**Kick-off: half-scale air taxi demonstrator**

A start-up that is developing an electric air taxi wants to see its ducted-fan layout fly before it pays for a full-size craft. It has ordered one unmanned, remotely flown demonstrator from us. We build one, and no series follows.

What it must do:
- Take off and land vertically, fly forward at 60 km/h, and return to hover. The change between hover and forward flight may take 3 seconds at most.
- Weigh 60 kg ready to fly, and carry 5 kg of test gear on top of that.
- Give full thrust of at least 1.3 times the weight with the gear aboard, and hover for 4 minutes with it.
- Run on 44.4 V lithium packs, which the customer's chargers suit.

Size:
- Ready to fly, it fits a marked stand of 2.8 m long by 2.6 m wide.
- With the fan units off, it goes into a van 1.2 m wide and 2.4 m long inside.

Rough use:
- It survives a level 3 g landing.
- The batteries stay in place in a 10 g stop from forward flight.
- It flies on dry days from 5 to 35 °C and may stand in full sun.

Safety:
- A person beside the craft can shut down the propellers without reaching past a fan.
- A second stop works by its own radio link, also when the flight controller has failed.
- A fault in whatever supplies the steering drives must not stop the lift.

This is a premium one-off. Money may go into the parts that fly, but not into tools that a single craft can't repay. We are a prototype workshop for metal and plastics. We have no laminating room, and two people will assemble the craft, so they must be able to reach and replace everything with hand tools.

---

## What 60 kg in the air asks for

At 60 kg each of four fans gives 60 × 9.81 / 4 = 147 N in hover. I size every fan for 270 N, or 1,080 N in all. The stand's width leaves no room for a wing outside the fans, so a broad body and the fan rings must give what lift they can in forward flight.

The structure has three load cases:
- 270 N at a ring's centre, in any tilt position
- a 3 g landing at a realistic 74 kg with gear; the craft balances midway between its fans, nearer to the front wheels, so each of those takes 30%, about 650 N
- a 10 g forward stop on the batteries and the test gear

## Four tilting rings, hung beside their axles

| Choice | Taken | Rejected, and why |
|---|---|---|
| Forward thrust | Four rings that tilt | Fixed rings and a pusher: a fifth fan adds about as much mass as four tilt drives, and the lift rings lie idle in cruise |
| Rotors per ring | Two, turning opposite ways | One: the same propeller would need twice the torque, 8.4 N·m in hover, against a motor rated at 5.4 |
| Tilt axis | 330 mm from the ring's thrust line | Through the centre: front and rear axles differ by only 42 mm in height, so the rear fans would fly in the front fans' wake |
| Body | Formed plastic shells on a metal frame | Laminate: about 8 kg lighter, but we can't make it |

In cruise the front rings swing down and the rear ones up. Their centres are then 702 mm apart in height and 87 mm sideways, 707 mm in all. The 711 mm propeller discs barely overlap.

The price is a torque of 270 × 0.33 = 89 N·m on each axle. The front rings also reach 310 mm below the floor line when fully forward, so the craft must land with them raised.

## Rings and rotors

Each ring is 780 mm outside, with a 727 mm bore that leaves about 8 mm round a 28-inch propeller. It is 196 mm deep, which covers both motors and propellers. Two 0.6 mm skins over 25 mm tube hoops make a hollow wall.

Three 16 × 1 mm stays carry the hub, 90 N each. If the ring end gives way, a stay sees 90 × 295 mm = 27 N·m at its sleeve, or 160 MPa, against a yield of about 500 in 7075.

## Turning a ring in under 3 seconds

| | Needed | Given |
|---|---|---|
| Axle torque | 89 N·m from full thrust, and about 4 from the fan's weight at 95° | 20 N·m peak × 5 × 0.97 = 97 N·m |
| Time for 90° | 3 s | 40 rpm / 5 = 48°/s, so 1.9 s |
| Servo shaft, radial | 93 / 0.0675 / cos 20° = 1,470 N | 1,500 N |
| Axle, bending | 270 × 0.4625 = 125 N·m | 108 MPa in a 30 × 26 mm tube |

A 3:1 gear would give only 58 N·m, and 10:1 would take 3.75 s. I use 18 and 90 teeth, module 1.5. Only a sector of the large wheel is needed, and a pin in its window stops it at −5° and 95°. The servo's brake closes without power.

Each axle runs in two 6006 bearings. A nut at its inner end holds the sector and the whole fan, so undoing it frees the fan for the van.

## Frame, legs and shells

Four 25 × 25 × 1.5 mm rails join two 6 mm bulkheads, which carry the axle blocks. Ribs keep the bulkheads flat when the rings pull forward.

The legs are 40 × 8 mm bars. At the lower bolt hole, 650 N × 194 mm on the net section gives 350 MPa. That is too much for 6061, so they are 7075, which yields at about 500.

The test gear sits on two folded bars across the upper rails, 140 mm apart, on 22 mm spacers that clear the packs. Laid on the middle pack, it would bring the pack's straps to their 150 N at under 3 g. A 10 g stop pulls at it with 5 × 98.1 = 490 N, about 63 mm above the rails. That puts 490 × 0.063 / 0.14 = 220 N on each bar, or 110 N on each M4 screw. At mid-span it bends a bar by 220 × 0.354 / 4 = 19.5 N·m, about 63 MPa in 5052. The pull itself adds 245 × 0.354 / 4 = 22 N·m fore and aft, where the bar is stiffer; 5052 yields at about 190 MPa.

Plastic grows more than the frame in the sun, about 2 mm between its front and rear fixings for a 35 °C rise. The lower shell therefore has 10 mm holes round 7 mm bushes and slides under their flanges.

## What we make, and how

With one craft to build, I choose processes that need little tooling.

| Pieces | Material | Process | What it asks of the shape |
|---|---|---|---|
| Shells, top panel | ABS | formed, routed | 3° draft; 3.4, 2.8 and 2 mm walls |
| Rails, cross tubes | 6061 | sawn, welded | square ends |
| Bulkheads, ribs, braces | 6061 | laser | flat outlines |
| Decks, tray, payload bars, small brackets | 5052 | laser; tray, bars and brackets folded | inside radius at least the thickness |
| Axle blocks, hubs, ring brackets | 6061 | milled | pockets open to the cutter |
| Legs | 7075 | cut, bent | 72 mm inside radius |
| Ring skins; hoops | 5052; 6063 | rolled | constant radius |
| Stays; their ends and sleeves, payload spacers | 7075; 6061 | sawn; turned | round sections |
| Axles, sectors | 42CrMo4 | turned; milled and hobbed | ground journals, hardened teeth |
| Pinions | 16MnCr5 | hobbed, case-hardened | ground bore |
| Power bars | copper | laser | flat |

Motors, propellers, servos, bearings, packs, controllers, fans and wheels are bought.

## Power, wires and two ways to stop

Three 16 Ah packs work in parallel. Hover at 69 kg takes 4.2 N·m × 372 rad/s × 8 / 0.85 / 44.4 V = 330 A. Full thrust takes about 700 A, so each pack has a 250 A fuse, and the contactor carries 900 A for a minute.

The six phase wires of a fan run through its inboard stay, the ring bracket and the hollow axle, whose length takes up their twist.

The key switch and stop button sit on the port flank, between the rings. The button cuts the servos and the contactor's coil. A separate radio receiver opens the same coil circuit and needs no flight controller. The coil runs on pack voltage, so a fault on the 24 V side of the servo supply leaves the propellers running. A short on its input side would blow a fuse shared with the coil, and stop them, so the supply has a 20 A fuse of its own. The button switches only its enable input, through 10 kΩ: with full packs, a short there takes at most 50.4 V / 10 kΩ = 5 mA from the coil's circuit.

## Building and opening it

1. Weld the frame in a jig and ream the dowel holes that align the bearings.
2. Bolt in the axle blocks with their drives, then the decks and battery tray.
3. Screw on the lower shell and fit the legs.
4. Slide in the front fans and lock their nuts. Fit the upper shell, slide in the rear fans and lock their nuts through the hatch.
5. Strap in the packs, screw on the payload bars and close the top panel.

Eight screws open the panel, and four more free the test gear with its bars, which lie over the packs and must come off for a battery change. The upper shell's rear axle holes are slotted down to the seam, so it lifts off with the fans in place and the rear rings level. It must come off before the front fans can be removed for the van, since their nuts lie ahead of the hatch.

## Check against the brief

| Target | Verdict |
|---|---|
| 60 kg ready to fly | Missed: about 69 kg before cables, mainly because of the formed shells |
| 5 kg of gear | Its bars hold 490 N at 10 g by calculation, if it fits into 165 × 330 × 75 mm |
| Thrust 1.3 × weight | To be tested: 1,080 N / (74 × 9.81) = 1.49 before cables |
| Hover 4 min with gear | To be tested: 330 A × (74/69)^1.5 is about 370 A; 80% of 48 Ah lasts 6.2 min |
| 60 km/h | To be tested; the margin is thin |
| Hover to forward flight in 3 s | 1.9 s at rated speed; to be tested under thrust |
| 2.8 × 2.6 m stand | Met: 2.54 × 2.34 m at the worst tilt |
| Van 1.2 × 2.4 m | Met: 1.09 × about 2.0 m |
| 3 g landing | Legs hold by calculation; the lower rails only just at 74 kg, so at 77 kg with cables they aren't shown to; wheels, sockets and welds need a drop test |
| Batteries at 10 g | To be tested: about 150 N per strap |
| Two ways to stop | Missed to starboard, since the button is on the port side only; not shown to port, where it lies deep between two rings; button and radio link are to be proved on the ground |
| Servo supply fault leaves the lift on | To be tested: the supply has its own fuse, and can take only 5 mA from the coil's circuit, but the motor drivers' fans stop with it, and in cruise the rings stay forward |
| 44.4 V | Met |
| Dry, 5–35 °C, sun | Lower shell's growth allowed for; the black top panel gets hotter, so its growth and the packs' heat under it have to be worked out, or it must be white; motor cooling to be tested |
| All replaceable with hand tools | Missed for glued and welded joints, as in the rings and the frame; drives, packs and electronics come out |
| Cost | Not costed; the shells' forming tools must be priced before release, since one craft has to repay them |

Weak spots:
- **Speed.** A 10-inch pitch at 4,500 rpm advances only 69 km/h. At 60 km/h, 69 kg needs 4.0 m² of lifting area at a lift coefficient of 1. The body has under 2 m², so the rings must keep pulling partly upward. The thrust left at that speed has to be worked out; if it falls short, the propellers need more pitch.
- **Motor heat.** At 74 kg hover asks 4.5 N·m of a motor rated at 5.4.
- **Driver heat.** The fans that cool the motor drivers run on the servo supply's 24 V. If it fails, the drivers must last until the landing without them, which has to be tested on the ground.
- **Tilt drives.** Their steady rating is 48 N·m, so full thrust is for short bursts only, at any tilt. Even the peak leaves just 4 N·m over the 93 needed, without the air's moment on a ring in transition. That moment must be calculated, and thrust held back during the swing if it is too large. Hover with the gear aboard already comes close to the steady rating: 181 N × 0.33 m = 60 N·m, less the fan's own weight. At its 20 N·m peak a servo's shaft sees 20 / 0.0135 / cos 20° = 1,580 N, a little over its 1,500 N rating, which the supplier must confirm; otherwise the pinion needs a bearing at its free end.
- **Jammed tilt.** If the servo supply fails in cruise, the brakes hold the front rings below the wheels, and the landing will damage them. Nor can the craft return to hover, which makes the second converter below essential.
- **Stop link.** The radio stop's relay also opens when its signal is lost, so a dropout in flight stops the propellers. Its range and hold time have to be settled with the supplier.
- **Test gear.** Its weight sits high, and the top panel leaves it only about 75 mm of height at the front bar.
- **Compass.** It sits in the nose, only about 260 mm from the front phase wires, and needs checking at full current.

## What is to be done next

The model that follows has none of these changes yet. All four hold up its release.

1. Add a second 24 V converter on its own fuse, joined to the first through diodes, so that a fault in one doesn't stop the tilt either. The power deck has no free place of 70 × 74 mm for it, so its seat and cables have to be worked out. The stop button must cut both.
2. Put a second stop button on the starboard flank, in series with the first: a person on that side now has to go round the craft. Its hole can mirror the port one, between the same seam tabs; its leads have to be worked out. The port button lies about 0.6 m in from the rings' outer edges, in the 950 mm gap between them: the customer must say whether a hand there is clear of the fans, or both buttons move outward.
3. Ask the customer to accept about 69 + 3 = 72 kg with cables, or to pay for laminated shells from outside, take 12 Ah packs and accept about 72 − 8 − 3 = 61 kg; hover with the gear then lasts at least 6.2 × 12 / 16 = 4.65 min by calculation. At 72 + 5 = 77 kg the lower rails must be recalculated for the 3 g landing.
4. Ask the customer whether a whole fan and a whole frame may count as spare parts.

design.py (build123d, millimetres) builds the pieces and their assembly, and ends with product, the parts list, where each made piece names the folder of its shop programs. Part 1 of 3:

FILE: design.py
"""Half-scale air taxi demonstrator: a lifting body with four tilting rings, each with two opposed propellers."""
import functools
import math

from build123d import *


# ---- Layout. X forward, Y to port; "fore" is 1 at the front and -1 at the rear, "side" 1 to port and -1 to starboard.
CORNERS = [(1, -1), (1, 1), (-1, -1), (-1, 1)]
AXLE_X, AXLE_Z = {1: 470, -1: -600}, {1: 410, -1: 452}
FAN_Y = {1: 780, -1: 693}
TILT = {1: 0, -1: 62}
TILT_LEAST, TILT_MOST = -5, 95
FAN_REACH, FAN_DROP = 330, 50  # a level ring's centre lies this far beyond and under its axle
THRUST = 270  # newtons from each ring at full power
STAY_SWEEP = 40  # between the inboard stay and the fore-and-aft line

# ---- Body. Its seam is a plane that rises toward the nose.
SEAM_Z, SEAM_PITCH, SEAM_GAP = 412, 9, 0.5
WALL, BELLY_WALL, DRAFT = 3.4, 2.8, 3
BELLY_STEP = BELLY_WALL - WALL  # the two shells are flush inside
# Control rows of the skin: x, half width, rise, valley between the crests, depth, and how far the section has sunk into the seam.
HULL = [(934, 0, 0, 0, 0, 0), (934, 100, 26, 0, 22, 0), (866, 252, 58, 6, 62, 0), (695, 392, 174, 45, 104, 0), (444, 478, 324, 123, 143, 0),
        (130, 516, 420, 205, 166, 0), (-180, 506, 406, 222, 167, 0), (-452, 448, 338, 160, 142, 0), (-662, 366, 270, 88, 118, 0),
        (-822, 286, 192, 40, 84, 0), (-965, 268, 102, 0, 51, 0), (-1028, 268, 52, 0, 26, 0), (-1085, 268, 36, 0, 18, 1.15)]
NOSE_ROW = 0.25
HATCH_FRONT, HATCH_REAR, HATCH_WIDE, HATCH_NARROW, HATCH_R, HATCH_LAP = -85, -790, 375, 200, 70, 24
PANEL_WALL, PANEL_GAP, BLISTER, BLISTER_RISE = 2, 1, 105, 0.2
PANEL_EDGE, PANEL_SCREW_X, PANEL_SCREW_Y = 13, (-230, -560), (130, 60)  # along the sides, and across the ends
SEAM_SPACING, SEAM_AHEAD, SEAM_SCREW_Z = 151, 10, 10  # one screw lies under each rear axle, ten ahead of it and one behind
TAB_T, TAB_R = 4, 4  # seam tabs and shell tabs
SEAM_TAB_W, SEAM_TAB_UP, SEAM_TAB_DOWN, SEAM_TAB_FOLD, SEAM_TAB_GAP = 20, 16, 20, 6.5, 0.12
NOSE_TAB_W, NOSE_TAB_DOWN, NOSE_TAB_FOLD, NOSE_TAB_GAPS = 12, 14, 7.5, (0.12, 0.06)  # the glue under each pair; the foremost bridges the tightest curve
NOSE_HOLE, NOSE_HOLE_Z = 10, 12
SHELL_TAB_W, SHELL_TAB_Y, SHELL_TAB_X, SHELL_TAB_UP, SHELL_TAB_EDGE, SHELL_TAB_PITCH = 32, 250, 22, 26, 9, 16
AXLE_HOLE, LEG_SLOT, RIVET_NUT_D = 56, (54, 20, 6), 6
FILLER_W, FILLER_H, FILLER_T = 56, 103, 3  # the rear axle holes are slotted to the seam, so that the upper shell lifts off between level rings
BELLY_HOLE, BELLY_BUSH, BELLY_FLANGE = 10, 7, (16, 2)  # the shell slides under its bushes, since it grows 2 mm more than the frame in the sun
VENT, VENT_XS, VENT_PITCH, VENTS = (10, 94), (335, -700), 18, 6  # air comes in ahead of the motor drivers, and a fan draws it out at the tail
SWITCH_XS, SWITCH_DROP, SWITCH_HOLE, SWITCH_SAG = {"Key switch": -45, "Stop button": -100}, 25, 22.5, 0.27  # on the port flank, midway between the rings

# ---- Fan. Its own X runs along the inboard stay, Z along the thrust.
RING_D, RING_H, SKIN_T, BOND = 780, 196, 0.6, 0.1
LIP_D, LIP_WALL = 25, 0.8  # lips and skins make a hollow wall, joined by fillets of thickened epoxy; each hoop is trimmed at its butt to hug the inner skin
SKIN_BUTT = 2  # the outer skin is sprung open to go on, and strapped tight while its glue sets; this gap between its ends takes up the girth, and the bracket bridges it
LIP_R, LIP_Z = RING_D / 2 - SKIN_T - BOND - LIP_D / 2, (RING_H - LIP_D) / 2
BORE_R = LIP_R - LIP_D / 2 - BOND - SKIN_T
RING_SCREW_ANGLE, RING_SCREW_Z = 5.2, (60, 22, -36)
POST_T, POST_H, POST_SLOT, POST_SLOTS = 10, 156, 10, [(-54, 18), (-7, 36), (41, 18)]
STAYS, STAY_D, STAY_WALL = 3, 16, 1
SLEEVE_D, SLEEVE_SPIGOT, SLEEVE_L = 20, 18, 41
END_FLANGE, END_FLANGE_L, END_L, END_THREAD, END_THREAD_L, END_DRILL_L = 24, 14, 32, 18, 10.5, 12.5
END_SLACK = 1  # a stay end slides this far in to let the inner skin by, and its insert draws it out again before the glue sets
END_R = math.sqrt(BORE_R ** 2 - (END_FLANGE / 2) ** 2)
INSERT_D, INSERT_L, INSERT_SPIGOT, INSERT_RELIEF, INSERT_PINS = 26, 24.9, 10, (16.6, 2), (3, 20, 4)
HUB_H, HUB_D, HUB_ROOM, HUB_ARM_W, HUB_ARM_R, HUB_EAR_R, HUB_EAR_W, HUB_FILLET = 22, 72, 54, 26, 45, 49.5, 12, 5.5
STAY_L = 322
PLATE_T, PLATE_D = 3, 80
MOTOR_D, MOTOR_H, MOTOR_BASE, MOTOR_PILOT, MOTOR_PCD, MOTOR_SHAFT = 87, 42, (74, 7), 26, 44, 12
PROP_PILOT, PROP_PCD, PROP_HUB_D, PROP_HUB_H = 10, 24, 38, 14
SPACER_H, PILOT_H, CAP_D, CAP_T = 11, 3, 42, 3
# Blade sections: radius, chord, angle, thickness.
BLADE = [(12, 22, 14, 7), (50, 42, 25, 7), (92, 61, 23.5, 6.5), (140, 60, 16, 5.5), (190, 53, 12, 4.5), (240, 45, 9.5, 3.6), (285, 37, 8, 2.8), (325, 28, 7, 2.2), (355, 15, 6.5, 1.4)]
CAMBER = 0.04
AEROFOIL = [(-0.5, 0.06), (-0.15, 0.42), (0.2, 0.55), (0.44, 0.32), (0.5, 0), (0.44, -0.28), (0.2, -0.45), (-0.15, -0.32), (-0.5, -0.06)]
BLADE_TURN = [(20, 86), (80, 25), (3, 58), (86, 90)]
FOOT_T, FOOT_ANGLE, FOOT_DROP = 9, 6.3, 96
BOSS_D, BOSS_H, BOSS_L, BOSS_BACK, BOSS_ROOT, BOSS_BLOCK, BOSS_FILLET, BOSS_PINS = 44, 42, 44, 16, 12, 46, 8.5, (18, 34)
AXLE_END = 278  # inboard of the ring's centre
WELL_D, WELL_R, WELL_TOP, DUCT_W, DUCT_DROP, DUCT_FILLET, CHAMBER_L, WAY_D = 22, 420, 8, 32, 64, 10.5, 12, 18  # the cable way

# ---- Tilt joint: its drive and bearings lie inside the body
AXLE_D, AXLE_BORE, AXLE_SHOULDER, AXLE_JOURNAL, AXLE_FLOAT = 30, 26, (35, 5), 29.98, 0.2  # the collar is the abutment of a 6006
AXLE_START, THICK_BORE, THICK_L = 92, 20, {1: 105, -1: 60}  # the inner end has a thicker wall, for its hexagon and thread
HEXAGON, HEXAGON_D, NUT_THREAD, NUT_PITCH, NUT_RELIEF, AXLE_NUT = 26, 29.5, 25, 1.5, (22.8, 3), (38, 10.5)
SLIP = 0.05
MAIN_BEARING = (30, 55, 13)  # 6006
# At 89 N m the teeth carry 1320 N: 240 MPa at the root and 920 MPa on their hardened flanks. They run in grease.
MODULE, SECTOR_TEETH, PINION_TEETH, PRESSURE, BACKLASH = 1.5, 90, 18, 20, 0.08
RATIO, CENTRES = SECTOR_TEETH / PINION_TEETH, MODULE * (SECTOR_TEETH + PINION_TEETH) / 2
TILT_MIDDLE, TILT_SWING = (TILT_MOST + TILT_LEAST) / 2, (TILT_MOST - TILT_LEAST) / 2
SECTOR_W, SECTOR_ARC, SECTOR_HUB, SECTOR_BOSS, SECTOR_L, SECTOR_WINDOW = 12, 63, 40, 36, 30, (26, 57, 6.5)
PINION_L, PINION_BORE, PINION_WASHER = 20, 12, (4.3, 16, 2)
KEY_W, KEY_L, KEY_FLOOR, KEY_ROOF = 4, 18, 3.5, 7.8  # DIN 6885
STOP_PIN, STOP_R, STOP_SEAT, DOWEL, DOWEL_Z, DOWEL_SEAT = (10, 30), 42, 14, (5, 12), 17, 7  # ISO 2338
STOP_PRESS = 0.02  # the stop pin's seat is so much smaller than the pin
MAGNET, READER, READER_GAP, READER_SCREWS = (46, 6), (24, 20, 24), 1, (7, 38)
SERVO_D, SERVO_L, SERVO_PILOT, SERVO_PCD, SERVO_THREAD, SERVO_SHAFT = 55, 84, (32, 3), 44, 9, 24.5
DRIVE_Y, BLOCK_Y, BOX_W = 138, {1: 315, -1: 280}, 76
DRIVE_SIDE, DRIVE_END_R, DRIVE_TAB, DRIVE_BOLT_Z, SERVO_POCKET = 51, 32, (14, 46), 44, (57, 13)
BLOCK_H, BLOCK_T, BLOCK_LIP, BLOCK_BOLT_Z, RETAINER, RETAINER_SCREWS = 66, 18, 49, 26, (75, 62, 20, 2), (33, 10)

# ---- Frame
INNER_T, BULKHEAD_T, LEG_BULKHEAD_X = 6, 3, 267  # the two inner bulkheads pass the tilt torque on to the rails
GEAR_WINDOW, CLOSING_CHORD = (32, 62), 16  # the sectors swing through the bulkheads: so far from the axle, away from the pinion and toward it
RIB_T, RIB_TIP = 2, 8
# Ribs keep the inner bulkheads flat when the rings pull forward: length, length of the full depth, depth, and the heights of the two.
RIBS = {1: (620, 420, 45, (368, 477.5)), -1: (510, 400, 45, (382, 485))}
LEG_TIE_T, LEG_TIE_Z, LEG_TIE_HOLE, LEG_TIE_HOLES = 2, 346, 28, 9  # it keeps the top chords of the leg bulkheads from bowing
FACE_X = {fore: AXLE_X[fore] - fore * (BOX_W / 2 + INNER_T) for fore in (1, -1)}  # of each inner bulkhead, toward the middle
TUBE, TUBE_WALL, RAIL_Y, RAIL_Z = 25, 1.5, (205, 177), (345, 465)  # lower and upper
BRACE_X, BRACE_L, BRACE_W = -385, 160, 18
DECK_Z = [z + TUBE / 2 for z in RAIL_Z]
DECK_T, DECK_EDGE, CLINCH_HOLE, NUT_SINK = 2, 15, 4.2, 8
POWER_DECK, AVIONICS_DECK = (0, -20, 350), (1, -20, 125)  # the rails it lies on, and from where to where
# Bulkheads: the port half of the outline, then the windows beside that of the gears, as y and height.
FRONT_BULKHEAD = ([(0, 364), (120, 364), (185, 328), (225, 328), (275, 339), (330, 366), (330, 470), (314, 486), (0, 486)],
                  [[(170, 384), (298, 384), (298, 464), (204, 464), (190, 440), (170, 440)]])
REAR_BULKHEAD = ([(0, 376), (90, 376), (172, 310), (228, 206), (272, 214), (335, 322), (335, 345), (305, 400), (300, 498), (0, 498)],
                 [[(202, 398), (258, 398), (258, 474), (212, 474), (202, 436)], [(200, 308), (238, 250), (262, 250), (294, 312), (258, 352), (238, 352), (238, 322)]])
LEG_BULKHEAD = ([(0, 304), (290, 304), (335, 322), (335, 345), (298, 395), (268, 395), (245, 357.3), (0, 357.3)], [[(0, 318), (170, 318), (170, 342), (0, 342)]])
PACK, PACK_X, PACK_PITCH, PACKS = (80, 195, 130), -200, 115, 3
PACK_XS = [PACK_X + (k - (PACKS - 1) / 2) * PACK_PITCH for k in range(PACKS)]
CROSS_XS = [PACK_X - PACK_PITCH / 2, PACK_X + PACK_PITCH / 2]
TRAY_L, TRAY_T, TRAY_SIDE, TRAY_PLAY, TRAY_SCREW_Y, TRAY_VENT = 340, 2, 28, 2, 89, (150, 56)
STRAP_W, STRAP_T, STRAP_Y, STRAP_SLOT, PAD_T = 25, 1.5, 78, 4, 2  # the straps hold each pack fore and aft, and the tray's sides hold it across
PAYLOAD_BAR, PAYLOAD_SPACER = (3, 14, 14), (16, 22)  # a bar's thickness, its screws' distance from the bend, and its upright; the spacers lift it over the packs
PAYLOAD_XS, PAYLOAD_YS = (-180, -320), (30, 90, 150)  # the bars' screws in the upper rails, and the holes for the test gear's own screws
PAYLOAD_Z = DECK_Z[1] + PAYLOAD_SPACER[1] + PAYLOAD_BAR[0]

LEG_W, LEG_T, LEG_Y, LEG_BEND_Z, LEG_TAB, LEG_FOLD, LEG_R, LEG_L, LEG_CORNER = 40, 8, 510, 57, 40, 35, 72, 370, 10
SOCKET_W, SOCKET_L, SOCKET_T, SOCKET_LIP, SOCKET_WINDOW, LEG_BOLTS, SOCKET_BOLTS = 46, 100, 14, 2, 28, 76, 46
SOCKET_TRACK, SOCKET_WINDOW_R, SOCKET_TAP = LEG_W + 0.5, 7, 15
TYRE_D, TYRE_W, BUSH_D, BUSH_BORE, BUSH_FLANGE = 70, 24, 12, 8.2, (18, 2)

# ---- Electrics
POWER_Z, AVIONICS_Z = (z + DECK_T for z in DECK_Z)
ESC, ESC_EARS, ESC_Y, ESC_XS = (34, 66, 17), 21, 125, [120 + 52 * k for k in range(4)]
BAR_W, BAR_T, BAR_Y, INSULATOR_D, INSULATOR_H = 20, 5, 25, 20, 50
POST_X, FUSE_PITCH, FUSE_YS, CONTACTOR_PITCH = 0, 51, (-75, -25, 75), 40
PACK_BAR_X, BAR_START = POST_X + FUSE_PITCH, POST_X + FUSE_PITCH + CONTACTOR_PITCH
SENSOR, SENSOR_X, SENSOR_BRIDGE = (16, 34, 20), 114, 6
DRIVER_FUSE, DRIVER_FUSE_XS = (19, 14), [138 + 24 * k for k in range(8)]
BAR_END = DRIVER_FUSE_XS[-1] + 22
RETURN_XS = [(a + b) / 2 for a, b in zip(ESC_XS, ESC_XS[1:])]  # a screw for each pack's minus lead
PACK_PLUG, PACK_PLUG_Z, PACK_LANES = (12, 8), (45, 90, 110), (138, 128, 128)  # plus, minus and data
CONTACTOR, CONTACTOR_EARS = (66, 56, INSULATOR_H), 34
# Units screwed to the power deck: x, y, size, and half the pitch of their ears.
SERVO_SUPPLY, LOGIC_SUPPLY = (42, 145, (70, 74, 28), 40), (15, -160, (28, 50, 14), 19)
PRECHARGE, SMALL_FUSE = (66, -160, (16, 50, 16), 13), (60, -110, (30, 14, 16), 20)
SERVO_FUSE = (60, 97, *SMALL_FUSE[2:])  # a second small fuse, for the servo converter alone
# Fans: size, thickness, pitch of their screws, and the screw. One leans over each row of drivers and blows along their fins.
COOLING_FAN, EXHAUST_FAN = (60, 25, 50, 3), (120, 25, 105, 4)
FAN_BRACKET_X, FAN_BRACKET_W, FAN_BRACKET_FOLD, FAN_BRACKET_FOOT, FAN_BRACKET_SCREWS, FAN_LIFT = 322, 64, 65, 24, (14, 22), 36
GASKET_T, GASKET_Z, EXHAUST_SEAT = 5, 3.8, 2.5  # in from the skin at the middle of the vent
# Boards: where they lie, their size, and half the pitch of their screws.
INTERFACE, ARMING = ((70, 100), (80, 110), (35, 50)), ((90, -130), (60, 50), (25, 20))
BOARD_T, BOARD_LIFT = 1.6, 8
SERVO_PLUGS = {(fore, side): (fore * 30, side * 22) for fore, side in CORNERS}
SUPPLY_PLUG, BUS_PLUG, FAN_PLUGS = (0, 46), (16, -47), [(x, -47) for x in (-22, -11, 0)]
ARMING_PLUGS = {"supply": (-23, 5), "coil": (-23, -6), "precharge": (-8, -19), "receiver": (-10, 19), "controller": (11, 19), "servos": (-10, 5)}
# Units stuck to the avionics deck: x, y, size.
FLIGHT_CONTROLLER, RECEIVER, TELEMETRY, STOP_RECEIVER = (60, 0, (84, 44, 16)), (90, -80, (46, 26, 12)), (12, -135, (52, 28, 12)), (12, -85, (50, 34, 18))
ANTENNA, ANTENNA_X, ANTENNA_BRACKET = (50, 50, 16), 780, (24, 30, 56)
# Windows in the decks: x, y, length and width.
SIGNAL_WINDOW, SUPPLY_WINDOW, ARMING_WINDOW, AIR_WINDOW = (55, -44, 70, 24), (8, 100, 24, 90), (49, -135, 14, 66), (210, 0, 196, 150)
EAR_T, FUSE_T, SOCKET_THREAD, SWITCH_D, SWITCH_L = 2, 1, 12, 22, 36
# Keyed sockets on the units' lids: x, y, and the plug's length and width.
PLUG_H, PLUG_WALL, SERVO_PLUG_D, SERVO_PLUG_AT = 5, 1, 10, 12
PLUGS = {"Speed controller": [(0, way * 25, 29, 12) for way in (1, -1)],
         "Servo converter": [(-25, -30, 8, 8), (25, -30, 8, 8), (-18.5, 28, 21, 8)],
         "Logic converter": [(5.5, 15, 13, 6), (8, -10, 6, 6), (-7, -15, 7, 7)],
         "Flight controller": [(24.5, -11, 30, 8), (28, 10, 18, 6), (-34, -12, 10, 6), (-28, 10, 20, 6), (0, 10, 10, 6)],
         "Satellite antenna": [(12, 0, 10, 6)], "Receiver": [(10, 0, 10, 6)], "Telemetry radio": [(-11, 0, 10, 6)], "Stop receiver": [(10, 0, 12, 6)]}
PHASE_Y, PHASE_Z, TIE_XS, TIE_W, TIE_T = ESC_Y + 25, 450, (-350, -230, -110), 4.8, 1.2
PHASE_D, BUNDLE_R, CABLE_BEND, LINER_WALL = 4, 4.05, 3.4, 0.3  # 6 mm2 in PTFE, 200 C; six make a bundle of 12, in a liner of 13.3 bore

# ---- Screws: head diameter and height, and key, by thread. All that go into metal get thread locker.
CLEAR = {3: 3.4, 4: 4.5, 5: 5.5, 6: 6.6, 8: 9}
PITCH = {3: 0.5, 4: 0.7, 5: 0.8, 6: 1, 8: 1.25}
CAP_HEAD = {3: (5.5, 3, 2.5), 4: (7, 4, 3), 5: (8.5, 5, 4), 6: (10, 6, 5), 8: (13, 8, 6)}
BUTTON_HEAD = {4: (7.6, 2.2, 2.5), 5: (9.5, 2.75, 3), 6: (10.5, 3.3, 4), 8: (14, 4.4, 5)}
LOCK_NUT = {4: (7, 3.2, 6.6, 5), 8: (13, 6.8, 12, 9.2)}  # across flats and its height, collar and full height
WASHER_T, RIVET_NUT_HEAD = 1.6, 0.8
LEAD_IN = 0.5
EDGE_BREAK = 0.3  # on the cut edges of ring skins and legs that a hand meets
BASE, TOP = (Align.CENTER, Align.CENTER, Align.MIN), (Align.CENTER, Align.CENTER, Align.MAX)


def sin(angle):
    return math.sin(math.radians(angle))


def cos(angle):
    return math.cos(math.radians(angle))


def tan(angle):
    return math.tan(math.radians(angle))


# ---- The skin
@functools.cache
def hull_row(t):
    """The row at t on a cubic B-spline along the control rows."""
    ends = [[2 * a - b for a, b in zip(HULL[i], HULL[j])] for i, j in ((0, 1), (-1, -2))]
    i = min(int(t), len(HULL) - 2)
    u = t - i
    weights = ((1 - u) ** 3, 3 * u ** 3 - 6 * u * u + 4, 3 * (u + u * u - u ** 3) + 1, u ** 3)
    return [sum(w * v for w, v in zip(weights, column)) / 6 for column in zip(*[ends[0], *HULL, ends[1]][i:i + 4])]


def seam_normal(t):
    (x0, y0, *_), (x1, y1, *_) = hull_row(t - 0.001), hull_row(t + 0.001)
    return Vector(y1 - y0, x0 - x1, 0).normalized()


def hull_point(t, angle, z):
    x, half, *_ = hull_row(t)
    lean = seam_normal(t) * z * tan(DRAFT)
    return Vector(x - lean.X, (half - lean.Y) * cos(angle) * (1 + sin(angle) ** 2 / 2), z)


def back(t, angle):
    """The upper skin: two crests with a valley between them. The angle runs from the port seam over to the starboard one."""
    _, _, rise, valley, _, sink = hull_row(t)
    up = sin(angle) - sink
    return hull_point(t, angle, rise * up - valley * up ** 6)


def belly(t, angle):
    """The lower skin, drawn keel up."""
    *_, depth, sink = hull_row(t)
    down = sin(angle) - sink
    return hull_point(t, angle, depth * (down + down ** 6 / 4))


def normal(skin, t, angle):
    return (skin(t + 0.001, angle) - skin(t - 0.001, angle)).cross(skin(t, angle + 0.01) - skin(t, angle - 0.01)).normalized()


def hatch_half(x):
    return HATCH_NARROW + (HATCH_WIDE - HATCH_NARROW) * (x - HATCH_REAR) / (HATCH_FRONT - HATCH_REAR)


def blister(t, angle):
    """The underside of the top panel: it follows the back at its rim, and swells over the batteries."""
    point = back(t, angle) + normal(back, t, angle) * PANEL_GAP
    along = (2 * point.X - HATCH_FRONT - HATCH_REAR) / (HATCH_FRONT - HATCH_REAR)
    across = point.Y / hatch_half(point.X)
    return point + Vector(0, 0, BLISTER * (1 + BLISTER_RISE * along) * (max(1 - (along / 0.95) ** 4, 0) * max(1 - (across / 0.88) ** 4, 0)) ** 3)


@functools.cache
def skin_solid(skin, offset):
    """The solid under a skin, moved out by offset; it is lofted bay by bay, and reaches a little below the seam."""
    angles, marks = (range(12, 169, 2), [k / 3 for k in range(16, 29)]) if skin is blister else (range(-12, 193, 6), [NOSE_ROW, *range(1, len(HULL))])

    def section(t):
        points = [skin(t, a) + normal(skin, t, a) * offset for a in angles]
        if t in (marks[0], marks[-1]):
            end = Plane(points[len(points) // 2], z_dir=(1, 0, tan(DRAFT) * seam_normal(t).X))
            points = [p.project_to_plane(end) for p in points]
        return Wire([Edge.make_spline(points, parameters=list(angles)), Edge.make_line(points[-1], points[0])])

    bays = [Shell.make_loft([section(a + (b - a) * k / 4) for k in range(5)]) for a, b in zip(marks, marks[1:])]
    return Solid(Shell([Face(section(marks[0])), Face(section(marks[-1])), *(face for bay in bays for face in bay.faces())]))


def solve(rising, low, high):
    """Where a rising function passes zero."""
    for _ in range(30):
        middle = (low + high) / 2
        low, high = (middle, high) if rising(middle) < 0 else (low, middle)
    return middle


def over(skin, x, y):
    """The plane that touches a skin above the point x, y of the seam's plane."""
    angle = 90
    for _ in range(4):
        t = solve(lambda t: x - skin(t, angle).X, 1, len(HULL) - 2)
        angle = solve(lambda a: y - skin(t, a).Y, 0, 180)
    return Plane(skin(t, angle), z_dir=normal(skin, t, angle))


def hatch_outline(inset):
    with BuildSketch() as outline:
        Polygon((HATCH_REAR, -HATCH_NARROW), (HATCH_FRONT, -HATCH_WIDE), (HATCH_FRONT, HATCH_WIDE), (HATCH_REAR, HATCH_NARROW), align=None)
        fillet(outline.vertices(), HATCH_R)
        if inset:
            offset(amount=-inset)
    return outline.sketch


BODY = Pos(0, 0, SEAM_Z) * Rot(0, -SEAM_PITCH, 0)
KEEL_UP = BODY * Rot(180, 0, 0)


def moved(place, point):
    return (place * Pos(point)).position


def turned(place, way):
    return moved(place, way) - place.position


def both_sides(plane):
    flip = lambda v: (v.X, -v.Y, v.Z)
    return [plane, Plane(flip(plane.origin), x_dir=flip(plane.x_dir), z_dir=flip(plane.z_dir))]


def flank_seat(skin, t, z):
    """The plane that touches a skin's flank at a row, z from the seam; X points toward the seam."""
    angle = solve(lambda a: skin(t, a).Z - z, 0, 30)
    out = normal(skin, t, angle)
    return Plane(skin(t, angle), x_dir=out * out.Z - Vector(0, 0, 1), z_dir=out)


def flank_row(skin, x, z):
    return solve(lambda t: x - flank_seat(skin, t, z).origin.X, 1, len(HULL) - 2)


@functools.cache
def seam_seats():
    """The seats of the seam screws on the upper skin, evenly spaced along the seam, from the nose aft."""
    beyond = lambda t, row: math.dist(hull_row(t)[:2], hull_row(row)[:2]) - SEAM_SPACING
    rows = [flank_row(back, axle_plane(BODY, -1).origin.X, SEAM_SCREW_Z)]
    rows.append(solve(lambda t: beyond(t, rows[0]), rows[0], rows[0] + 1))
    for _ in range(SEAM_AHEAD):
        rows.insert(0, solve(lambda t: -beyond(t, rows[0]), rows[0] - 1, rows[0]))
    return [seat for t in rows for seat in both_sides(flank_seat(back, t, SEAM_SCREW_Z))]


def in_slot(seat):
    return abs(seat.origin.X - axle_plane(BODY, -1).origin.X) < AXLE_HOLE / 2


@functools.cache
def switch_seat(piece):
    """On the outside of the lower shell, in its coordinates."""
    return both_sides(flank_seat(belly, flank_row(belly, SWITCH_XS[piece], SWITCH_DROP), SWITCH_DROP))[1].offset(BELLY_STEP)


def keel_seat(seat):
    """A place on the lower skin's centre line, with X aft and Z inward."""
    return Plane(seat.origin, x_dir=seat.z_dir.cross(Vector(0, 1, 0)), z_dir=-seat.z_dir).location


def exhaust_screws():
    pitch = EXHAUST_FAN[2]
    return [keel_seat(over(belly, VENT_XS[1], 0)) * Pos(x, y, EXHAUST_SEAT) * Rot(180, 0, 0) for x, y in four(pitch / 2, pitch / 2)]


@functools.cache
def panel_seats():
    points = [*zip((HATCH_FRONT - PANEL_EDGE, HATCH_REAR + PANEL_EDGE), PANEL_SCREW_Y), *((x, hatch_half(x) - PANEL_EDGE) for x in PANEL_SCREW_X)]
    return [seat for x, y in points for seat in both_sides(over(back, x, y))]


def under(x, y):
    """The plane that touches the lower skin under a point of the craft, in the lower shell's coordinates."""
    along = x
    for _ in range(5):
        seat = over(belly, along, y)
        along += x - moved(KEEL_UP, seat.origin).X
    return seat


@functools.cache
def shell_seats(fore):
    return both_sides(under(FACE_X[fore] - fore * SHELL_TAB_X, SHELL_TAB_Y))


def axle_plane(shell, fore):
    """Square to an axle at the craft's middle, in a shell's coordinates."""
    return Plane(moved(shell.inverse(), (AXLE_X[fore], 0, AXLE_Z[fore])), z_dir=(0, 1, 0))


def flap(t, radius, angle):
    """The underside of a flap that is folded up from X = 0, from where its bend ends."""
    return Plane(((radius + t) * sin(angle), 0, (radius + t) * (1 - cos(angle))), x_dir=(cos(angle), 0, sin(angle)), z_dir=(-sin(angle), 0, cos(angle)))


def leg_place(fore, side):
    x = (LEG_BULKHEAD_X if fore > 0 else FACE_X[fore]) - fore * SOCKET_W / 2
    return Plane((x, side * LEG_Y, LEG_BEND_Z), x_dir=(0, 0, 1), z_dir=(0, -side, 0)).location


def on_leg(fore, side, along, depth):
    """A place on a leg's long arm, depth in from its outer face."""
    return leg_place(fore, side) * flap(LEG_T, LEG_R, LEG_FOLD).location * Pos(along, 0, depth)


@functools.cache
def leg_slots():
    """Where the legs pass the lower shell, in its coordinates."""
    spots = []
    for fore in (1, -1):
        point = lambda along: (KEEL_UP.inverse() * on_leg(fore, -1, along, LEG_T / 2)).position
        inside = lambda p: over(belly, p.X, p.Y).origin.Z - p.Z - WALL / 2
        hit = point(solve(lambda along: inside(point(along)), LEG_L / 3, LEG_L))
        spots += [(round(hit.X), side * round(hit.Y)) for side in (1, -1)]
    return spots


def shell_tab(fore, side):
    """Where a shell tab lies on its bulkhead, how far it is folded, and how far along its flap the screw sits."""
    seat = shell_seats(fore)[side > 0]
    point, out, inward = moved(KEEL_UP, seat.offset(-WALL - SEAM_TAB_GAP).origin), turned(KEEL_UP, seat.z_dir), Vector(-fore, 0, 0)
    down = (out - inward * out.dot(inward)).normalized()
    fold = round(math.degrees(math.atan2(out.dot(down), -out.dot(inward))), 1)
    face = flap(TAB_T, TAB_R, fold)
    along = ((FACE_X[fore] - point.X) * fore - face.origin.Z) / sin(fold)
    hole = face.origin + face.x_dir * along
    return Plane(point - down * hole.X - inward * hole.Z, x_dir=down, z_dir=inward).location, fold, along


def shell_tab_screws(fore, side):
    return [shell_tab(fore, side)[0] * Pos(SHELL_TAB_EDGE - SHELL_TAB_UP, way * SHELL_TAB_PITCH / 2, TAB_T) for way in (1, -1)]


def four(x, y):
    return [(x, y), (-x, y), (-x, -y), (x, -y)]


def polar(radius, angle):
    return (radius * cos(angle), radius * sin(angle))


def tangent(radius, point):
    """Where a line from a point touches a circle round the origin, anticlockwise from the point."""
    return polar(radius, math.degrees(math.atan2(point[1], point[0]) + math.acos(radius / math.hypot(*point))))


def circle_of(diameter, count=4, start=45):
    return [polar(diameter / 2, start + 360 * k / count) for k in range(count)]


def lathe(*outline):
    """A turned body from its half section: diameter, z, and the chamfer of that corner if it has one."""
    with BuildPart() as part:
        with BuildSketch(Plane.XZ) as section:
            with BuildLine():
                Polyline([(d / 2, z) for d, z, *_ in outline], close=True)
            make_face()
            for d, z, *edge in outline:
                if edge:
                    chamfer(section.vertices().sort_by_distance((d / 2, z, 0))[0], *edge)
        revolve(axis=Axis.Z)
    return part.part


def drills(diameter, depth, places, point=False):
    """Drills that go in along -Z from each place, to be taken from a piece; a blind one ends in its point."""
    tip = diameter / 2 / tan(59) if point else 0
    tool = lathe((0, 0), (diameter, 0), (diameter, -depth), (0, -depth - tip))
    return [(place.location if isinstance(place, Plane) else place) * tool for place in places]


def tapped(size, depth, places):
    """Blind tapped holes: the thread, and the tap drill three pitches deeper."""
    return drills(size, depth, places) + drills(size - PITCH[size], depth + 3 * PITCH[size], places, point=True)


def plate(outline, thickness, holes=()):
    """A flat piece from its outline, with holes given as diameter and centres."""
    with BuildPart() as part:
        extrude(outline, thickness)
        for diameter, centres in holes:
            with Locations(*centres):
                Cylinder(diameter / 2, thickness, align=BASE, mode=Mode.SUBTRACT)
    return part.part


def bent_strip(width, t, radius, fold, corner, base, arm):
    """A strip with one bend. base and arm are each a length and its holes: distance from the bend, offset, diameter."""
    with BuildPart() as strip:
        for plane, (length, holes) in ((Plane.XY.rotated((0, 0, 180)), base), (flap(t, radius, fold), arm)):
            with BuildSketch(plane) as leaf:
                Rectangle(length, width, align=(Align.MIN, Align.CENTER))
                fillet(leaf.vertices().group_by(Axis.X)[-1], corner)
                for along, across, diameter in holes:
                    with Locations((along, across)):
                        Circle(diameter / 2, mode=Mode.SUBTRACT)
            extrude(amount=t)
        with BuildSketch(Plane.YZ):
            Rectangle(width, t, align=(Align.CENTER, Align.MIN))
        revolve(axis=Axis((0, 0, t + radius), (0, -1, 0)), revolution_arc=fold)
    return strip.part


# ---- Shells
def make_upper_shell():
    outside, inside, hatch = skin_solid(back, 0), skin_solid(back, -WALL), hatch_outline(HATCH_LAP)
    holes = drills(CLEAR[4], 4 * WALL, [s.offset(WALL) for s in seam_seats() if not in_slot(s)]) + drills(RIVET_NUT_D, 4 * WALL, [s.offset(WALL) for s in panel_seats()])
    axle_at = axle_plane(BODY, -1).origin
    with BuildPart() as shell:
        add(outside)
        split(bisect_by=Plane.XY.offset(SEAM_GAP / 2))
        add(inside, mode=Mode.SUBTRACT)
        extrude(hatch, SEAM_Z, mode=Mode.SUBTRACT)
        with BuildSketch(Plane.XZ):
            with Locations((axle_at.X, 0)):
                SlotCenterToCenter(2 * axle_at.Z, AXLE_HOLE, rotation=90)
        extrude(amount=FAN_Y[-1], both=True, mode=Mode.SUBTRACT)
        add(holes, mode=Mode.SUBTRACT)
    return shell.part


VENTS_AT = [(x + VENT_PITCH * (k - (VENTS - 1) / 2), 0) for x in VENT_XS for k in range(VENTS)]
NOSE_SEAT = Plane((HULL[0][0], 0, NOSE_HOLE_Z), z_dir=(1, 0, 0))


def make_lower_shell():
    outside, inside, slots = skin_solid(belly, BELLY_STEP), skin_solid(belly, -WALL), leg_slots()
    holes = drills(BELLY_HOLE, 4 * WALL, [s.offset(WALL) for fore in (1, -1) for s in shell_seats(fore)])
    holes += drills(AXLE_HOLE, 2 * FAN_Y[1], [axle_plane(KEEL_UP, 1).offset(FAN_Y[1])]) + drills(NOSE_HOLE, 4 * WALL, [NOSE_SEAT])
    holes += drills(SWITCH_HOLE, 4 * WALL, [switch_seat(piece).offset(WALL) for piece in SWITCH_XS]) + drills(CLEAR[4], 4 * WALL, [s * Pos(0, 0, WALL) for s in exhaust_screws()])
    with BuildPart() as shell:
        add(outside)
        split(bisect_by=Plane.XY.offset(SEAM_GAP / 2))
        add(inside, mode=Mode.SUBTRACT)
        with BuildSketch():
            with Locations(*slots):
                RectangleRounded(*LEG_SLOT)
            with Locations(*VENTS_AT):
                SlotOverall(VENT[1], VENT[0], rotation=90)
        extrude(amount=SEAM_Z, mode=Mode.SUBTRACT)
        add(holes, mode=Mode.SUBTRACT)
    return shell.part


def make_top_panel():
    outside, inside, rim = skin_solid(blister, PANEL_WALL), skin_solid(blister, 0), hatch_outline(0)
    holes = drills(CLEAR[4], 4 * WALL, [s.offset(2 * WALL) for s in panel_seats()])
    with BuildPart() as panel:
        extrude(rim, SEAM_Z)
        add(outside, mode=Mode.INTERSECT)
        add(inside, mode=Mode.SUBTRACT)
        add(holes, mode=Mode.SUBTRACT)
    return panel.part


def make_slot_filler():
    """It stays on the lower shell, and closes the slot under a rear axle."""
    with BuildSketch() as outline:
        with Locations((SEAM_SCREW_Z - SEAM_GAP - FILLER_H / 2, 0)):
            RectangleRounded(FILLER_H, FILLER_W, 1)
    return plate(outline.sketch, FILLER_T, [(CLEAR[4], [(0, 0)])])


BELLY_BUSH_L = BELLY_WALL + SEAM_TAB_GAP


def make_belly_bush():
    flange, t = BELLY_FLANGE
    return lathe((CLEAR[4], -BELLY_BUSH_L), (BELLY_BUSH, -BELLY_BUSH_L, 0.3), (BELLY_BUSH, 0), (flange, 0), (flange, t), (CLEAR[4], t))


def seam_tab_sizes():
    return SEAM_TAB_W, TAB_T, TAB_R, SEAM_TAB_FOLD, 2, (SEAM_TAB_UP, [(SEAM_SCREW_Z, 0, 4)]), (SEAM_TAB_DOWN, [])


def make_seam_tab():
    return bent_strip(*seam_tab_sizes())


def nose_tab_sizes():
    """Narrower and folded further, for the tight curve of the nose."""
    return NOSE_TAB_W, TAB_T, TAB_R, NOSE_TAB_FOLD, 2, (SEAM_TAB_UP, [(SEAM_SCREW_Z, 0, 4)]), (NOSE_TAB_DOWN, [])


def make_nose_tab():
    return bent_strip(*nose_tab_sizes())


def antenna_bracket_sizes():
    width, foot, shelf = ANTENNA_BRACKET
    slope = turned(KEEL_UP, under(ANTENNA_X, 0).z_dir).get_angle(Vector(0, 0, -1))
    return width, DECK_T, DECK_T, round(slope), 3, (foot, []), (shelf, [])


def make_antenna_bracket():
    return bent_strip(*antenna_bracket_sizes())


def shell_tab_sizes(fore):
    _, fold, along = shell_tab(fore, 1)
    screws = [(SHELL_TAB_UP - SHELL_TAB_EDGE, way * SHELL_TAB_PITCH / 2, CLEAR[4]) for way in (1, -1)]
    return SHELL_TAB_W, TAB_T, TAB_R, fold, 4, (SHELL_TAB_UP, screws), (round(along) + SHELL_TAB_EDGE, [(along, 0, 4)])


def make_front_shell_tab():
    return bent_strip(*shell_tab_sizes(1))


def make_rear_shell_tab():
    return bent_strip(*shell_tab_sizes(-1))


# ---- Frame. A bulkhead is drawn as seen from the front: across, and height over the floor.
def socket_bolts():
    spots = [on_leg(1, 1, LEG_L - (SOCKET_L + way * SOCKET_BOLTS) / 2, LEG_T + SOCKET_T / 2).position for way in (1, -1)]
    return [(side * p.Y, p.Z) for p in spots for side in (1, -1)]


def tab_taps(fore):
    return [(p.position.Y, p.position.Z) for side in (1, -1) for p in shell_tab_screws(fore, side)]


def block_bolts(fore):
    """The bolts of an axle's two blocks: y, and height over the axle."""
    return [(DRIVE_Y, -fore * BLOCK_BOLT_Z), (DRIVE_Y, fore * DRIVE_BOLT_Z), (BLOCK_Y[fore], -BLOCK_BOLT_Z), (BLOCK_Y[fore], BLOCK_BOLT_Z)]


def joint_holes(fore):
    return (CLEAR[5], [(side * y, AXLE_Z[fore] + z) for y, z in block_bolts(fore) for side in (1, -1)])


def dowel_holes(fore):
    """They are reamed after welding, and put the four bearings of an axle line on one centre."""
    return (DOWEL[0], [(y, AXLE_Z[fore] + z) for block in (DRIVE_Y, BLOCK_Y[fore]) for y, z in four(block, DOWEL_Z)])


def gear_window(fore, chord=0):
    """The window through which the sectors swing, or the edge of the chords round it."""
    low, high = sorted((AXLE_Z[fore] - fore * GEAR_WINDOW[0], AXLE_Z[fore] + fore * GEAR_WINDOW[1]))
    half = DRIVE_Y - BLOCK_T / 2 + 2 * chord
    return [(0, low - chord), (half, low - chord), (half, high + chord), (0, high + chord)]


def bulkhead_outline(half, windows, radius=8):
    """A symmetric outline from its port half, less its windows; one that begins on the centre line is mirrored into one."""
    whole = lambda points: [(y, z) for y, z in points if y] + [(-y, z) for y, z in reversed(points) if y]
    with BuildSketch() as outline:
        for points in [half, *windows]:
            middle = points[0][0] == 0
            for corners in [whole(points)] if middle else [points, [(-y, z) for y, z in reversed(points)]]:
                with BuildSketch(mode=Mode.ADD if points is half else Mode.SUBTRACT) as shape:
                    Polygon(*corners, align=None)
                    fillet(shape.vertices(), radius)
    return outline.sketch


def inner_bulkhead(fore, half, windows, *holes):
    return plate(bulkhead_outline(half, [gear_window(fore), *windows]), INNER_T, [joint_holes(fore), dowel_holes(fore), (4, tab_taps(fore)), *holes])


def make_front_bulkhead():
    return inner_bulkhead(1, *FRONT_BULKHEAD)


def make_rear_bulkhead():
    return inner_bulkhead(-1, *REAR_BULKHEAD, (CLEAR[6], socket_bolts()))


def rib(length, full, depth, _):
    half = [(length / 2, 0), (length / 2, RIB_TIP), (full / 2, depth)]
    with BuildSketch() as outline:
        Polygon(*half, *[(-x, y) for x, y in reversed(half)], align=None)
    return plate(outline.sketch, RIB_T)


def make_front_rib():
    return rib(*RIBS[1])


def make_rear_rib():
    return rib(*RIBS[-1])


def closing_bulkhead(fore):
    z, tip, block = AXLE_Z[fore], BLOCK_Y[fore] + 12, BLOCK_H / 2 + 2
    bottom, (outer, low), (_, high), top = gear_window(fore, CLOSING_CHORD)
    half = [bottom, (outer, low), (tip, z - block), (tip, z + block), (outer, high), top]
    bay = [(outer, low + 20), (tip - 30, z - block + 15), (tip - 30, z + block - 15), (outer, high - 20)]
    return plate(bulkhead_outline(half, [gear_window(fore), bay]), BULKHEAD_T, [joint_holes(fore)])


def make_nose_bulkhead():
    return closing_bulkhead(1)


def make_tail_bulkhead():
    return closing_bulkhead(-1)


def make_leg_bulkhead():
    outline = bulkhead_outline(*LEG_BULKHEAD)
    with BuildSketch() as notched:
        add(outline)
        with Locations((RAIL_Y[0], DECK_Z[0]), (-RAIL_Y[0], DECK_Z[0])):
            Rectangle(TUBE + 0.3, 2 * TUBE + 0.1, mode=Mode.SUBTRACT)
    return plate(notched.sketch, BULKHEAD_T, [(CLEAR[6], socket_bolts())])


def make_leg_tie():
    length = 2 * RAIL_Y[0] - TUBE - 2
    with BuildSketch() as outline:
        Rectangle(SOCKET_W - 2 * SLIP, length)
        with GridLocations(1, length / LEG_TIE_HOLES, 1, LEG_TIE_HOLES):
            Circle(LEG_TIE_HOLE / 2, mode=Mode.SUBTRACT)
    return plate(outline.sketch, LEG_TIE_T)


def make_side_brace():
    """A cross between the upper and the lower rail, which keeps the two from shearing."""
    high = RAIL_Z[1] - RAIL_Z[0]
    with BuildSketch() as cross:
        for way in (1, -1):
            SlotCenterToCenter(math.hypot(BRACE_L, high), BRACE_W, rotation=way * math.degrees(math.atan2(high, BRACE_L)))
        fillet(cross.vertices().sort_by_distance((0, 0, 0))[:4], BRACE_W / 2)
    return plate(cross.sketch, BULKHEAD_T)


def deck_screws(deck):
    level, start, end = deck
    return [(x, side * RAIL_Y[level]) for x in (start + DECK_EDGE, end - DECK_EDGE) for side in (1, -1)]


def rail_sizes(level):
    """A frame tube's length, and where along it the rivet nuts go in."""
    screws = [x for deck in (POWER_DECK, AVIONICS_DECK) for x, y in deck_screws(deck) if y == RAIL_Y[level]] + [x for x in PAYLOAD_XS if level]
    return FACE_X[1] - FACE_X[-1], [x - FACE_X[-1] for x in screws]


def cross_tube_sizes():
    length = 2 * RAIL_Y[0] - TUBE
    return length, [length / 2 + way * TRAY_SCREW_Y for way in (1, -1)]


def frame_tube(length, screws):
    with BuildPart() as tube:
        with BuildSketch(Plane.YZ):
            RectangleRounded(TUBE, TUBE, 2 * TUBE_WALL)
            RectangleRounded(TUBE - 2 * TUBE_WALL, TUBE - 2 * TUBE_WALL, TUBE_WALL, mode=Mode.SUBTRACT)
        extrude(amount=length)
        with Locations(*[(x, 0, TUBE / 2) for x in screws]):
            CounterSinkHole(RIVET_NUT_D / 2, NUT_SINK / 2, TUBE / 2, 90)
    return tube.part


def make_lower_rail():
    return frame_tube(*rail_sizes(0))


def make_upper_rail():
    return frame_tube(*rail_sizes(1))


def make_cross_tube():
    return frame_tube(*cross_tube_sizes())


def tray_floor(width):
    with BuildSketch() as floor:
        Rectangle(TRAY_L, width)
        with GridLocations(PACK_PITCH, 1, PACKS, 1):
            SlotOverall(*TRAY_VENT, rotation=90, mode=Mode.SUBTRACT)
            with GridLocations(PACK[0] + STRAP_SLOT, 2 * STRAP_Y, 2, 2):
                SlotCenterToCenter(STRAP_W, STRAP_SLOT, rotation=90, mode=Mode.SUBTRACT)
        with GridLocations(PACK_PITCH, 2 * TRAY_SCREW_Y, 2, 2):
            Circle(CLEAR[4] / 2, mode=Mode.SUBTRACT)
    return floor.sketch


def make_battery_tray():
    width = PACK[1] + TRAY_PLAY
    floor = tray_floor(width)
    with BuildPart() as tray:
        extrude(floor, TRAY_T)
        with BuildSketch(Plane.XZ.offset(width / 2)):
            Rectangle(TRAY_L, TRAY_T, align=(Align.CENTER, Align.MIN))
        revolve(axis=Axis((0, -width / 2, 2 * TRAY_T), (-1, 0, 0)), revolution_arc=90)
        with Locations((0, -width / 2 - 1.5 * TRAY_T, 2 * TRAY_T)):
            Box(TRAY_L, TRAY_T, TRAY_SIDE, align=BASE)
        mirror(about=Plane.XZ)
    return tray.part


def payload_bar_sizes():
    t, out, up = PAYLOAD_BAR
    holes = [(out, way * y, CLEAR[4]) for y in (RAIL_Y[1], *PAYLOAD_YS) for way in (1, -1)]
    return 2 * RAIL_Y[1] + TUBE, t, t, 90, 3, (2 * out, holes), (up, [])


def make_payload_bar():
    """Two of them carry the test gear between their uprights."""
    return bent_strip(*payload_bar_sizes())


def make_payload_spacer():
    return make_ring(CLEAR[4], *PAYLOAD_SPACER)


def ears(x, y, size, half):
    return [(x - half, y), (x + half, y)]


ESC_AT = [(x, side * ESC_Y) for fore, side in CORNERS for x in (ESC_XS[2:] if fore > 0 else ESC_XS[:2])]
CONTACTOR_AT = ((PACK_BAR_X + BAR_START) / 2, BAR_Y)
INSULATORS_AT = [*((PACK_BAR_X, y) for y in FUSE_YS), (BAR_START, -BAR_Y), (BAR_END, BAR_Y), (BAR_END, -BAR_Y)]
POSTS_AT = [(POST_X, y) for y in FUSE_YS]
UNIT_SCREWS = [spot for x, y in ESC_AT for spot in ears(x, y, ESC, ESC_EARS)] + [spot for unit in (SERVO_SUPPLY, LOGIC_SUPPLY, PRECHARGE, SMALL_FUSE, SERVO_FUSE) for spot in ears(*unit)]
UNIT_SCREWS += [(CONTACTOR_AT[0], BAR_Y + way * CONTACTOR_EARS) for way in (1, -1)]
FAN_BRACKET_NUTS = [(FAN_BRACKET_X + FAN_BRACKET_SCREWS[0], side * ESC_Y + way * FAN_BRACKET_SCREWS[1]) for side in (1, -1) for way in (1, -1)]
BOARDS = {"Interface board": INTERFACE, "Arming board": ARMING}
BOARD_SCREWS = [(at[0] + x, at[1] + y) for at, _, holes in BOARDS.values() for x, y in four(*holes)]


def deck_outline(deck, windows=()):
    level, start, end = deck
    with BuildSketch() as outline:
        with Locations(((start + end) / 2, 0)):
            RectangleRounded(end - start, 2 * RAIL_Y[level] + TUBE, 6)
        for x, y, length, width in windows:
            with Locations((x, y)):
                RectangleRounded(length, width, 6, mode=Mode.SUBTRACT)
    return outline.sketch


def make_power_deck():
    return plate(deck_outline(POWER_DECK, [AIR_WINDOW]), DECK_T, [(CLEAR[4], deck_screws(POWER_DECK)), (CLEAR[6], INSULATORS_AT + POSTS_AT), (CLINCH_HOLE, UNIT_SCREWS + FAN_BRACKET_NUTS)])


def make_avionics_deck():
    return plate(deck_outline(AVIONICS_DECK, [SIGNAL_WINDOW, SUPPLY_WINDOW, ARMING_WINDOW]), DECK_T, [(CLEAR[4], deck_screws(AVIONICS_DECK)), (CLINCH_HOLE, BOARD_SCREWS)])


def fan_screws(fan, along=0):
    return [(along + x, y) for x, y in four(fan[2] / 2, fan[2] / 2)]


def fan_bracket_sizes():
    foot = [(FAN_BRACKET_SCREWS[0], way * FAN_BRACKET_SCREWS[1], CLEAR[3]) for way in (1, -1)]
    holes = [(FAN_LIFT, 0, COOLING_FAN[0] - 4), *((x, y, CLINCH_HOLE) for x, y in fan_screws(COOLING_FAN, FAN_LIFT))]
    return FAN_BRACKET_W, DECK_T, DECK_T, FAN_BRACKET_FOLD, 3, (FAN_BRACKET_FOOT, foot), (FAN_LIFT + FAN_BRACKET_W / 2, holes)


def make_fan_bracket():
    return bent_strip(*fan_bracket_sizes())


def bar_outline(length):
    with BuildSketch() as outline:
        with Locations((length / 2, 0)):
            RectangleRounded(length + BAR_W, BAR_W, 3)
    return outline.sketch


def make_bus_bar():
    """The plus bar, from the contactor past the current sensor to the drivers' fuses."""
    length, along = BAR_END - BAR_START, lambda *xs: [(x - BAR_START, 0) for x in xs]
    return plate(bar_outline(length), BAR_T, [(CLEAR[8], along(BAR_START)), (3, along(SENSOR_X)), (5, along(*DRIVER_FUSE_XS)), (CLEAR[6], along(BAR_END))])


def make_return_bar():
    length = BAR_END - BAR_START
    return plate(bar_outline(length), BAR_T, [(CLEAR[6], [(0, 0), (length, 0)]), (5, [(x - BAR_START, 0) for x in ESC_XS + RETURN_XS])])


def make_pack_bar():
    length = FUSE_YS[-1] - FUSE_YS[0]
    return plate(bar_outline(length), BAR_T, [(CLEAR[6], [(y - FUSE_YS[0], 0) for y in FUSE_YS]), (CLEAR[8], [(BAR_Y - FUSE_YS[0], 0)])])


def bare_board(_, size, holes):
    with BuildSketch() as outline:
        Rectangle(*size)
    return plate(outline.sketch, BOARD_T, [(3.2, four(*holes))])


def make_interface_board():
    return bare_board(*INTERFACE)


def make_arming_board():
    return bare_board(*ARMING)


# ---- Legs
def leg_sizes():
    bolts = [(LEG_L - (SOCKET_L + way * LEG_BOLTS) / 2, 0, CLEAR[6]) for way in (1, -1)]
    return LEG_W, LEG_T, LEG_R, LEG_FOLD, LEG_CORNER, (LEG_TAB, [(LEG_BEND_Z - TYRE_D / 2, 0, CLEAR[8])]), (LEG_L, bolts)


def make_leg():
    return bent_strip(*leg_sizes())


def socket_taps(face):
    return [Plane((way * SOCKET_BOLTS / 2, face * SOCKET_W / 2, -SOCKET_T / 2), z_dir=(0, face, 0)) for way in (1, -1)]


def make_leg_socket():
    taps = tapped(6, SOCKET_TAP, socket_taps(1) + socket_taps(-1))
    with BuildPart() as socket:
        Box(SOCKET_L, SOCKET_W, SOCKET_T, align=TOP)
        Box(SOCKET_L, SOCKET_W, SOCKET_LIP, align=BASE)
        Box(SOCKET_L, SOCKET_TRACK, SOCKET_LIP, align=BASE, mode=Mode.SUBTRACT)
        with BuildSketch():
            RectangleRounded(SOCKET_WINDOW, SOCKET_WINDOW, SOCKET_WINDOW_R)
        extrude(amount=-SOCKET_T, mode=Mode.SUBTRACT)
        with GridLocations(LEG_BOLTS, 1, 2, 1):
            Hole(3)
        add(taps, mode=Mode.SUBTRACT)
    return socket.part


BUSH_L = BUSH_FLANGE[1] + TYRE_W + 0.5


def make_wheel_bush():
    flange, t = BUSH_FLANGE
    return lathe((BUSH_BORE, 0), (flange, 0), (flange, t), (BUSH_D - SLIP, t), (BUSH_D - SLIP, BUSH_L, LEAD_IN), (BUSH_BORE, BUSH_L))


# ---- Tilt joint. The two blocks are drawn from their outboard faces, with Z outboard along the axle and Y toward the pinion.
def block_sides(*heights):
    """Places on the two faces that lie on the bulkheads."""
    return [Plane((way * BOX_W / 2, up, -BLOCK_T / 2), z_dir=(way, 0, 0)) for up in heights for way in (1, -1)]


def block_taps(bolt=BLOCK_BOLT_Z):
    """A block's blind tapped holes: thread, depth, places."""
    return [(5, 11.5, block_sides(-BLOCK_BOLT_Z, bolt)), (3, 9, [Plane((x, y, 0)) for x, y in four(*RETAINER_SCREWS)])]


def drive_taps():
    return [*block_taps(DRIVE_BOLT_Z), (3, 8, [Plane((way * READER_SCREWS[0], -READER_SCREWS[1], -BLOCK_T), z_dir=(0, 0, -1)) for way in (1, -1)])]


BLOCK_DOWELS = block_sides(DOWEL_Z, -DOWEL_Z)
STOP_AT = Plane((0, STOP_R, -BLOCK_T), z_dir=(0, 0, -1))
SERVO_SCREWS = circle_of(SERVO_PCD)

def bearing_housing(outline, taps):
    holes = [tool for size, depth, places in taps for tool in tapped(size, depth, places)] + drills(DOWEL[0], DOWEL_SEAT, BLOCK_DOWELS, point=True)
    with BuildPart() as block:
        extrude(outline, -BLOCK_T)
        CounterBoreHole(BLOCK_LIP / 2, MAIN_BEARING[1] / 2, MAIN_BEARING[2])
        chamfer(block.edges().filter_by(GeomType.CIRCLE).filter_by(lambda edge: edge.is_closed).sort_by(Axis.Z)[-1], LEAD_IN)
        add(holes, mode=Mode.SUBTRACT)
    return block.part


def make_bearing_block():
    with BuildSketch() as outline:
        Rectangle(BOX_W, BLOCK_H)
    return bearing_housing(outline.sketch, block_taps())


def drive_outline():
    x, y = tangent(DRIVE_END_R, (BOX_W / 2, DRIVE_SIDE - CENTRES))
    half = [(DRIVE_TAB[0], -DRIVE_TAB[1]), (BOX_W / 2, -BLOCK_H / 2), (BOX_W / 2, DRIVE_SIDE), (x, CENTRES + y)]
    with BuildSketch() as outline:
        with BuildLine():
            sides = Polyline(*[(-x, y) for x, y in reversed(half)], *half)
            ThreePointArc(sides @ 1, (0, CENTRES + DRIVE_END_R), sides @ 0)
        make_face()
    return outline.sketch


def make_drive_block():
    """It holds the axle's inner bearing, the servo and the stop; the two centres are bored in one set-up."""
    housing, stop = bearing_housing(drive_outline(), drive_taps()), drills(STOP_PIN[0] - STOP_PRESS, STOP_SEAT, [STOP_AT])
    with BuildPart() as block:
        add(housing)
        with Locations((0, CENTRES)):
            CounterBoreHole(SERVO_PILOT[0] / 2, SERVO_POCKET[0] / 2, SERVO_POCKET[1])
            with Locations(*SERVO_SCREWS):
                Hole(CLEAR[4] / 2)
        chamfer(block.edges().filter_by(GeomType.CIRCLE).filter_by(lambda edge: abs(2 * edge.radius - SERVO_PILOT[0]) < SLIP).sort_by(Axis.Z)[-1], LEAD_IN)
        add(stop, mode=Mode.SUBTRACT)
    return block.part


def make_retainer():
    with BuildSketch() as outline:
        RectangleRounded(*RETAINER[:3])
    return plate(outline.sketch, RETAINER[3], [(BLOCK_LIP, [(0, 0)]), (CLEAR[3], four(*RETAINER_SCREWS))])


def radial(radius, heights, angle=0):
    return [Plane((*polar(radius, angle), z), z_dir=(*polar(1, angle), 0)) for z in heights]


def tip_radius(teeth):
    return MODULE * (teeth / 2 + 1)


def tooth_gap(teeth):
    """The gap between two involute teeth; it lies on X."""
    pitch = MODULE * teeth / 2
    base, root, beyond = pitch * cos(PRESSURE), pitch - 1.25 * MODULE, tip_radius(teeth) + 0.2
    involute = lambda r: math.degrees(math.tan(angle := math.acos(min(base / r, 1))) - angle)
    half = lambda r: 90 / teeth + math.degrees(BACKLASH / 2 / pitch) + involute(r) - involute(pitch)
    radii = [root + (beyond - root) * k / 8 for k in range(9)]
    with BuildSketch() as gap:
        with BuildLine():
            flanks = [Spline([polar(r, way * half(r)) for r in radii]) for way in (1, -1)]
            for end in (0, 1):
                Line(flanks[0] @ end, flanks[1] @ end)
        make_face()
        fillet(gap.vertices().group_by(Axis.X)[0], 0.3 * MODULE)
    return gap.sketch


def sector_outline():
    tip = polar(tip_radius(SECTOR_TEETH), SECTOR_ARC)
    hub, under = tangent(SECTOR_HUB / 2, tip), lambda point: (point[0], -point[1])
    with BuildSketch() as outline:
        with BuildLine():
            ThreePointArc(under(tip), (tip_radius(SECTOR_TEETH), 0), tip)
            Line(tip, hub)
            ThreePointArc(hub, (-SECTOR_HUB / 2, 0), under(hub))
            Line(under(hub), under(tip))
        make_face()
    return outline.sketch


def sector_window():
    """The stop pin stands in it, and meets its two straight sides at the ends of the range."""
    inner, outer, radius = SECTOR_WINDOW
    with BuildSketch() as window:
        Circle(outer)
        Circle(inner, mode=Mode.SUBTRACT)
        for way in (1, -1):
            with Locations(Rot(0, 0, way * TILT_SWING) * Pos(0, way * (STOP_PIN[0] / 2 + SLIP + outer))):
                Rectangle(4 * outer, 2 * outer, mode=Mode.SUBTRACT)
        fillet(window.vertices(), radius)
    return window.sketch


SECTOR_HEXAGON = circle_of(HEXAGON / cos(30), 6, TILT_MIDDLE + 30)
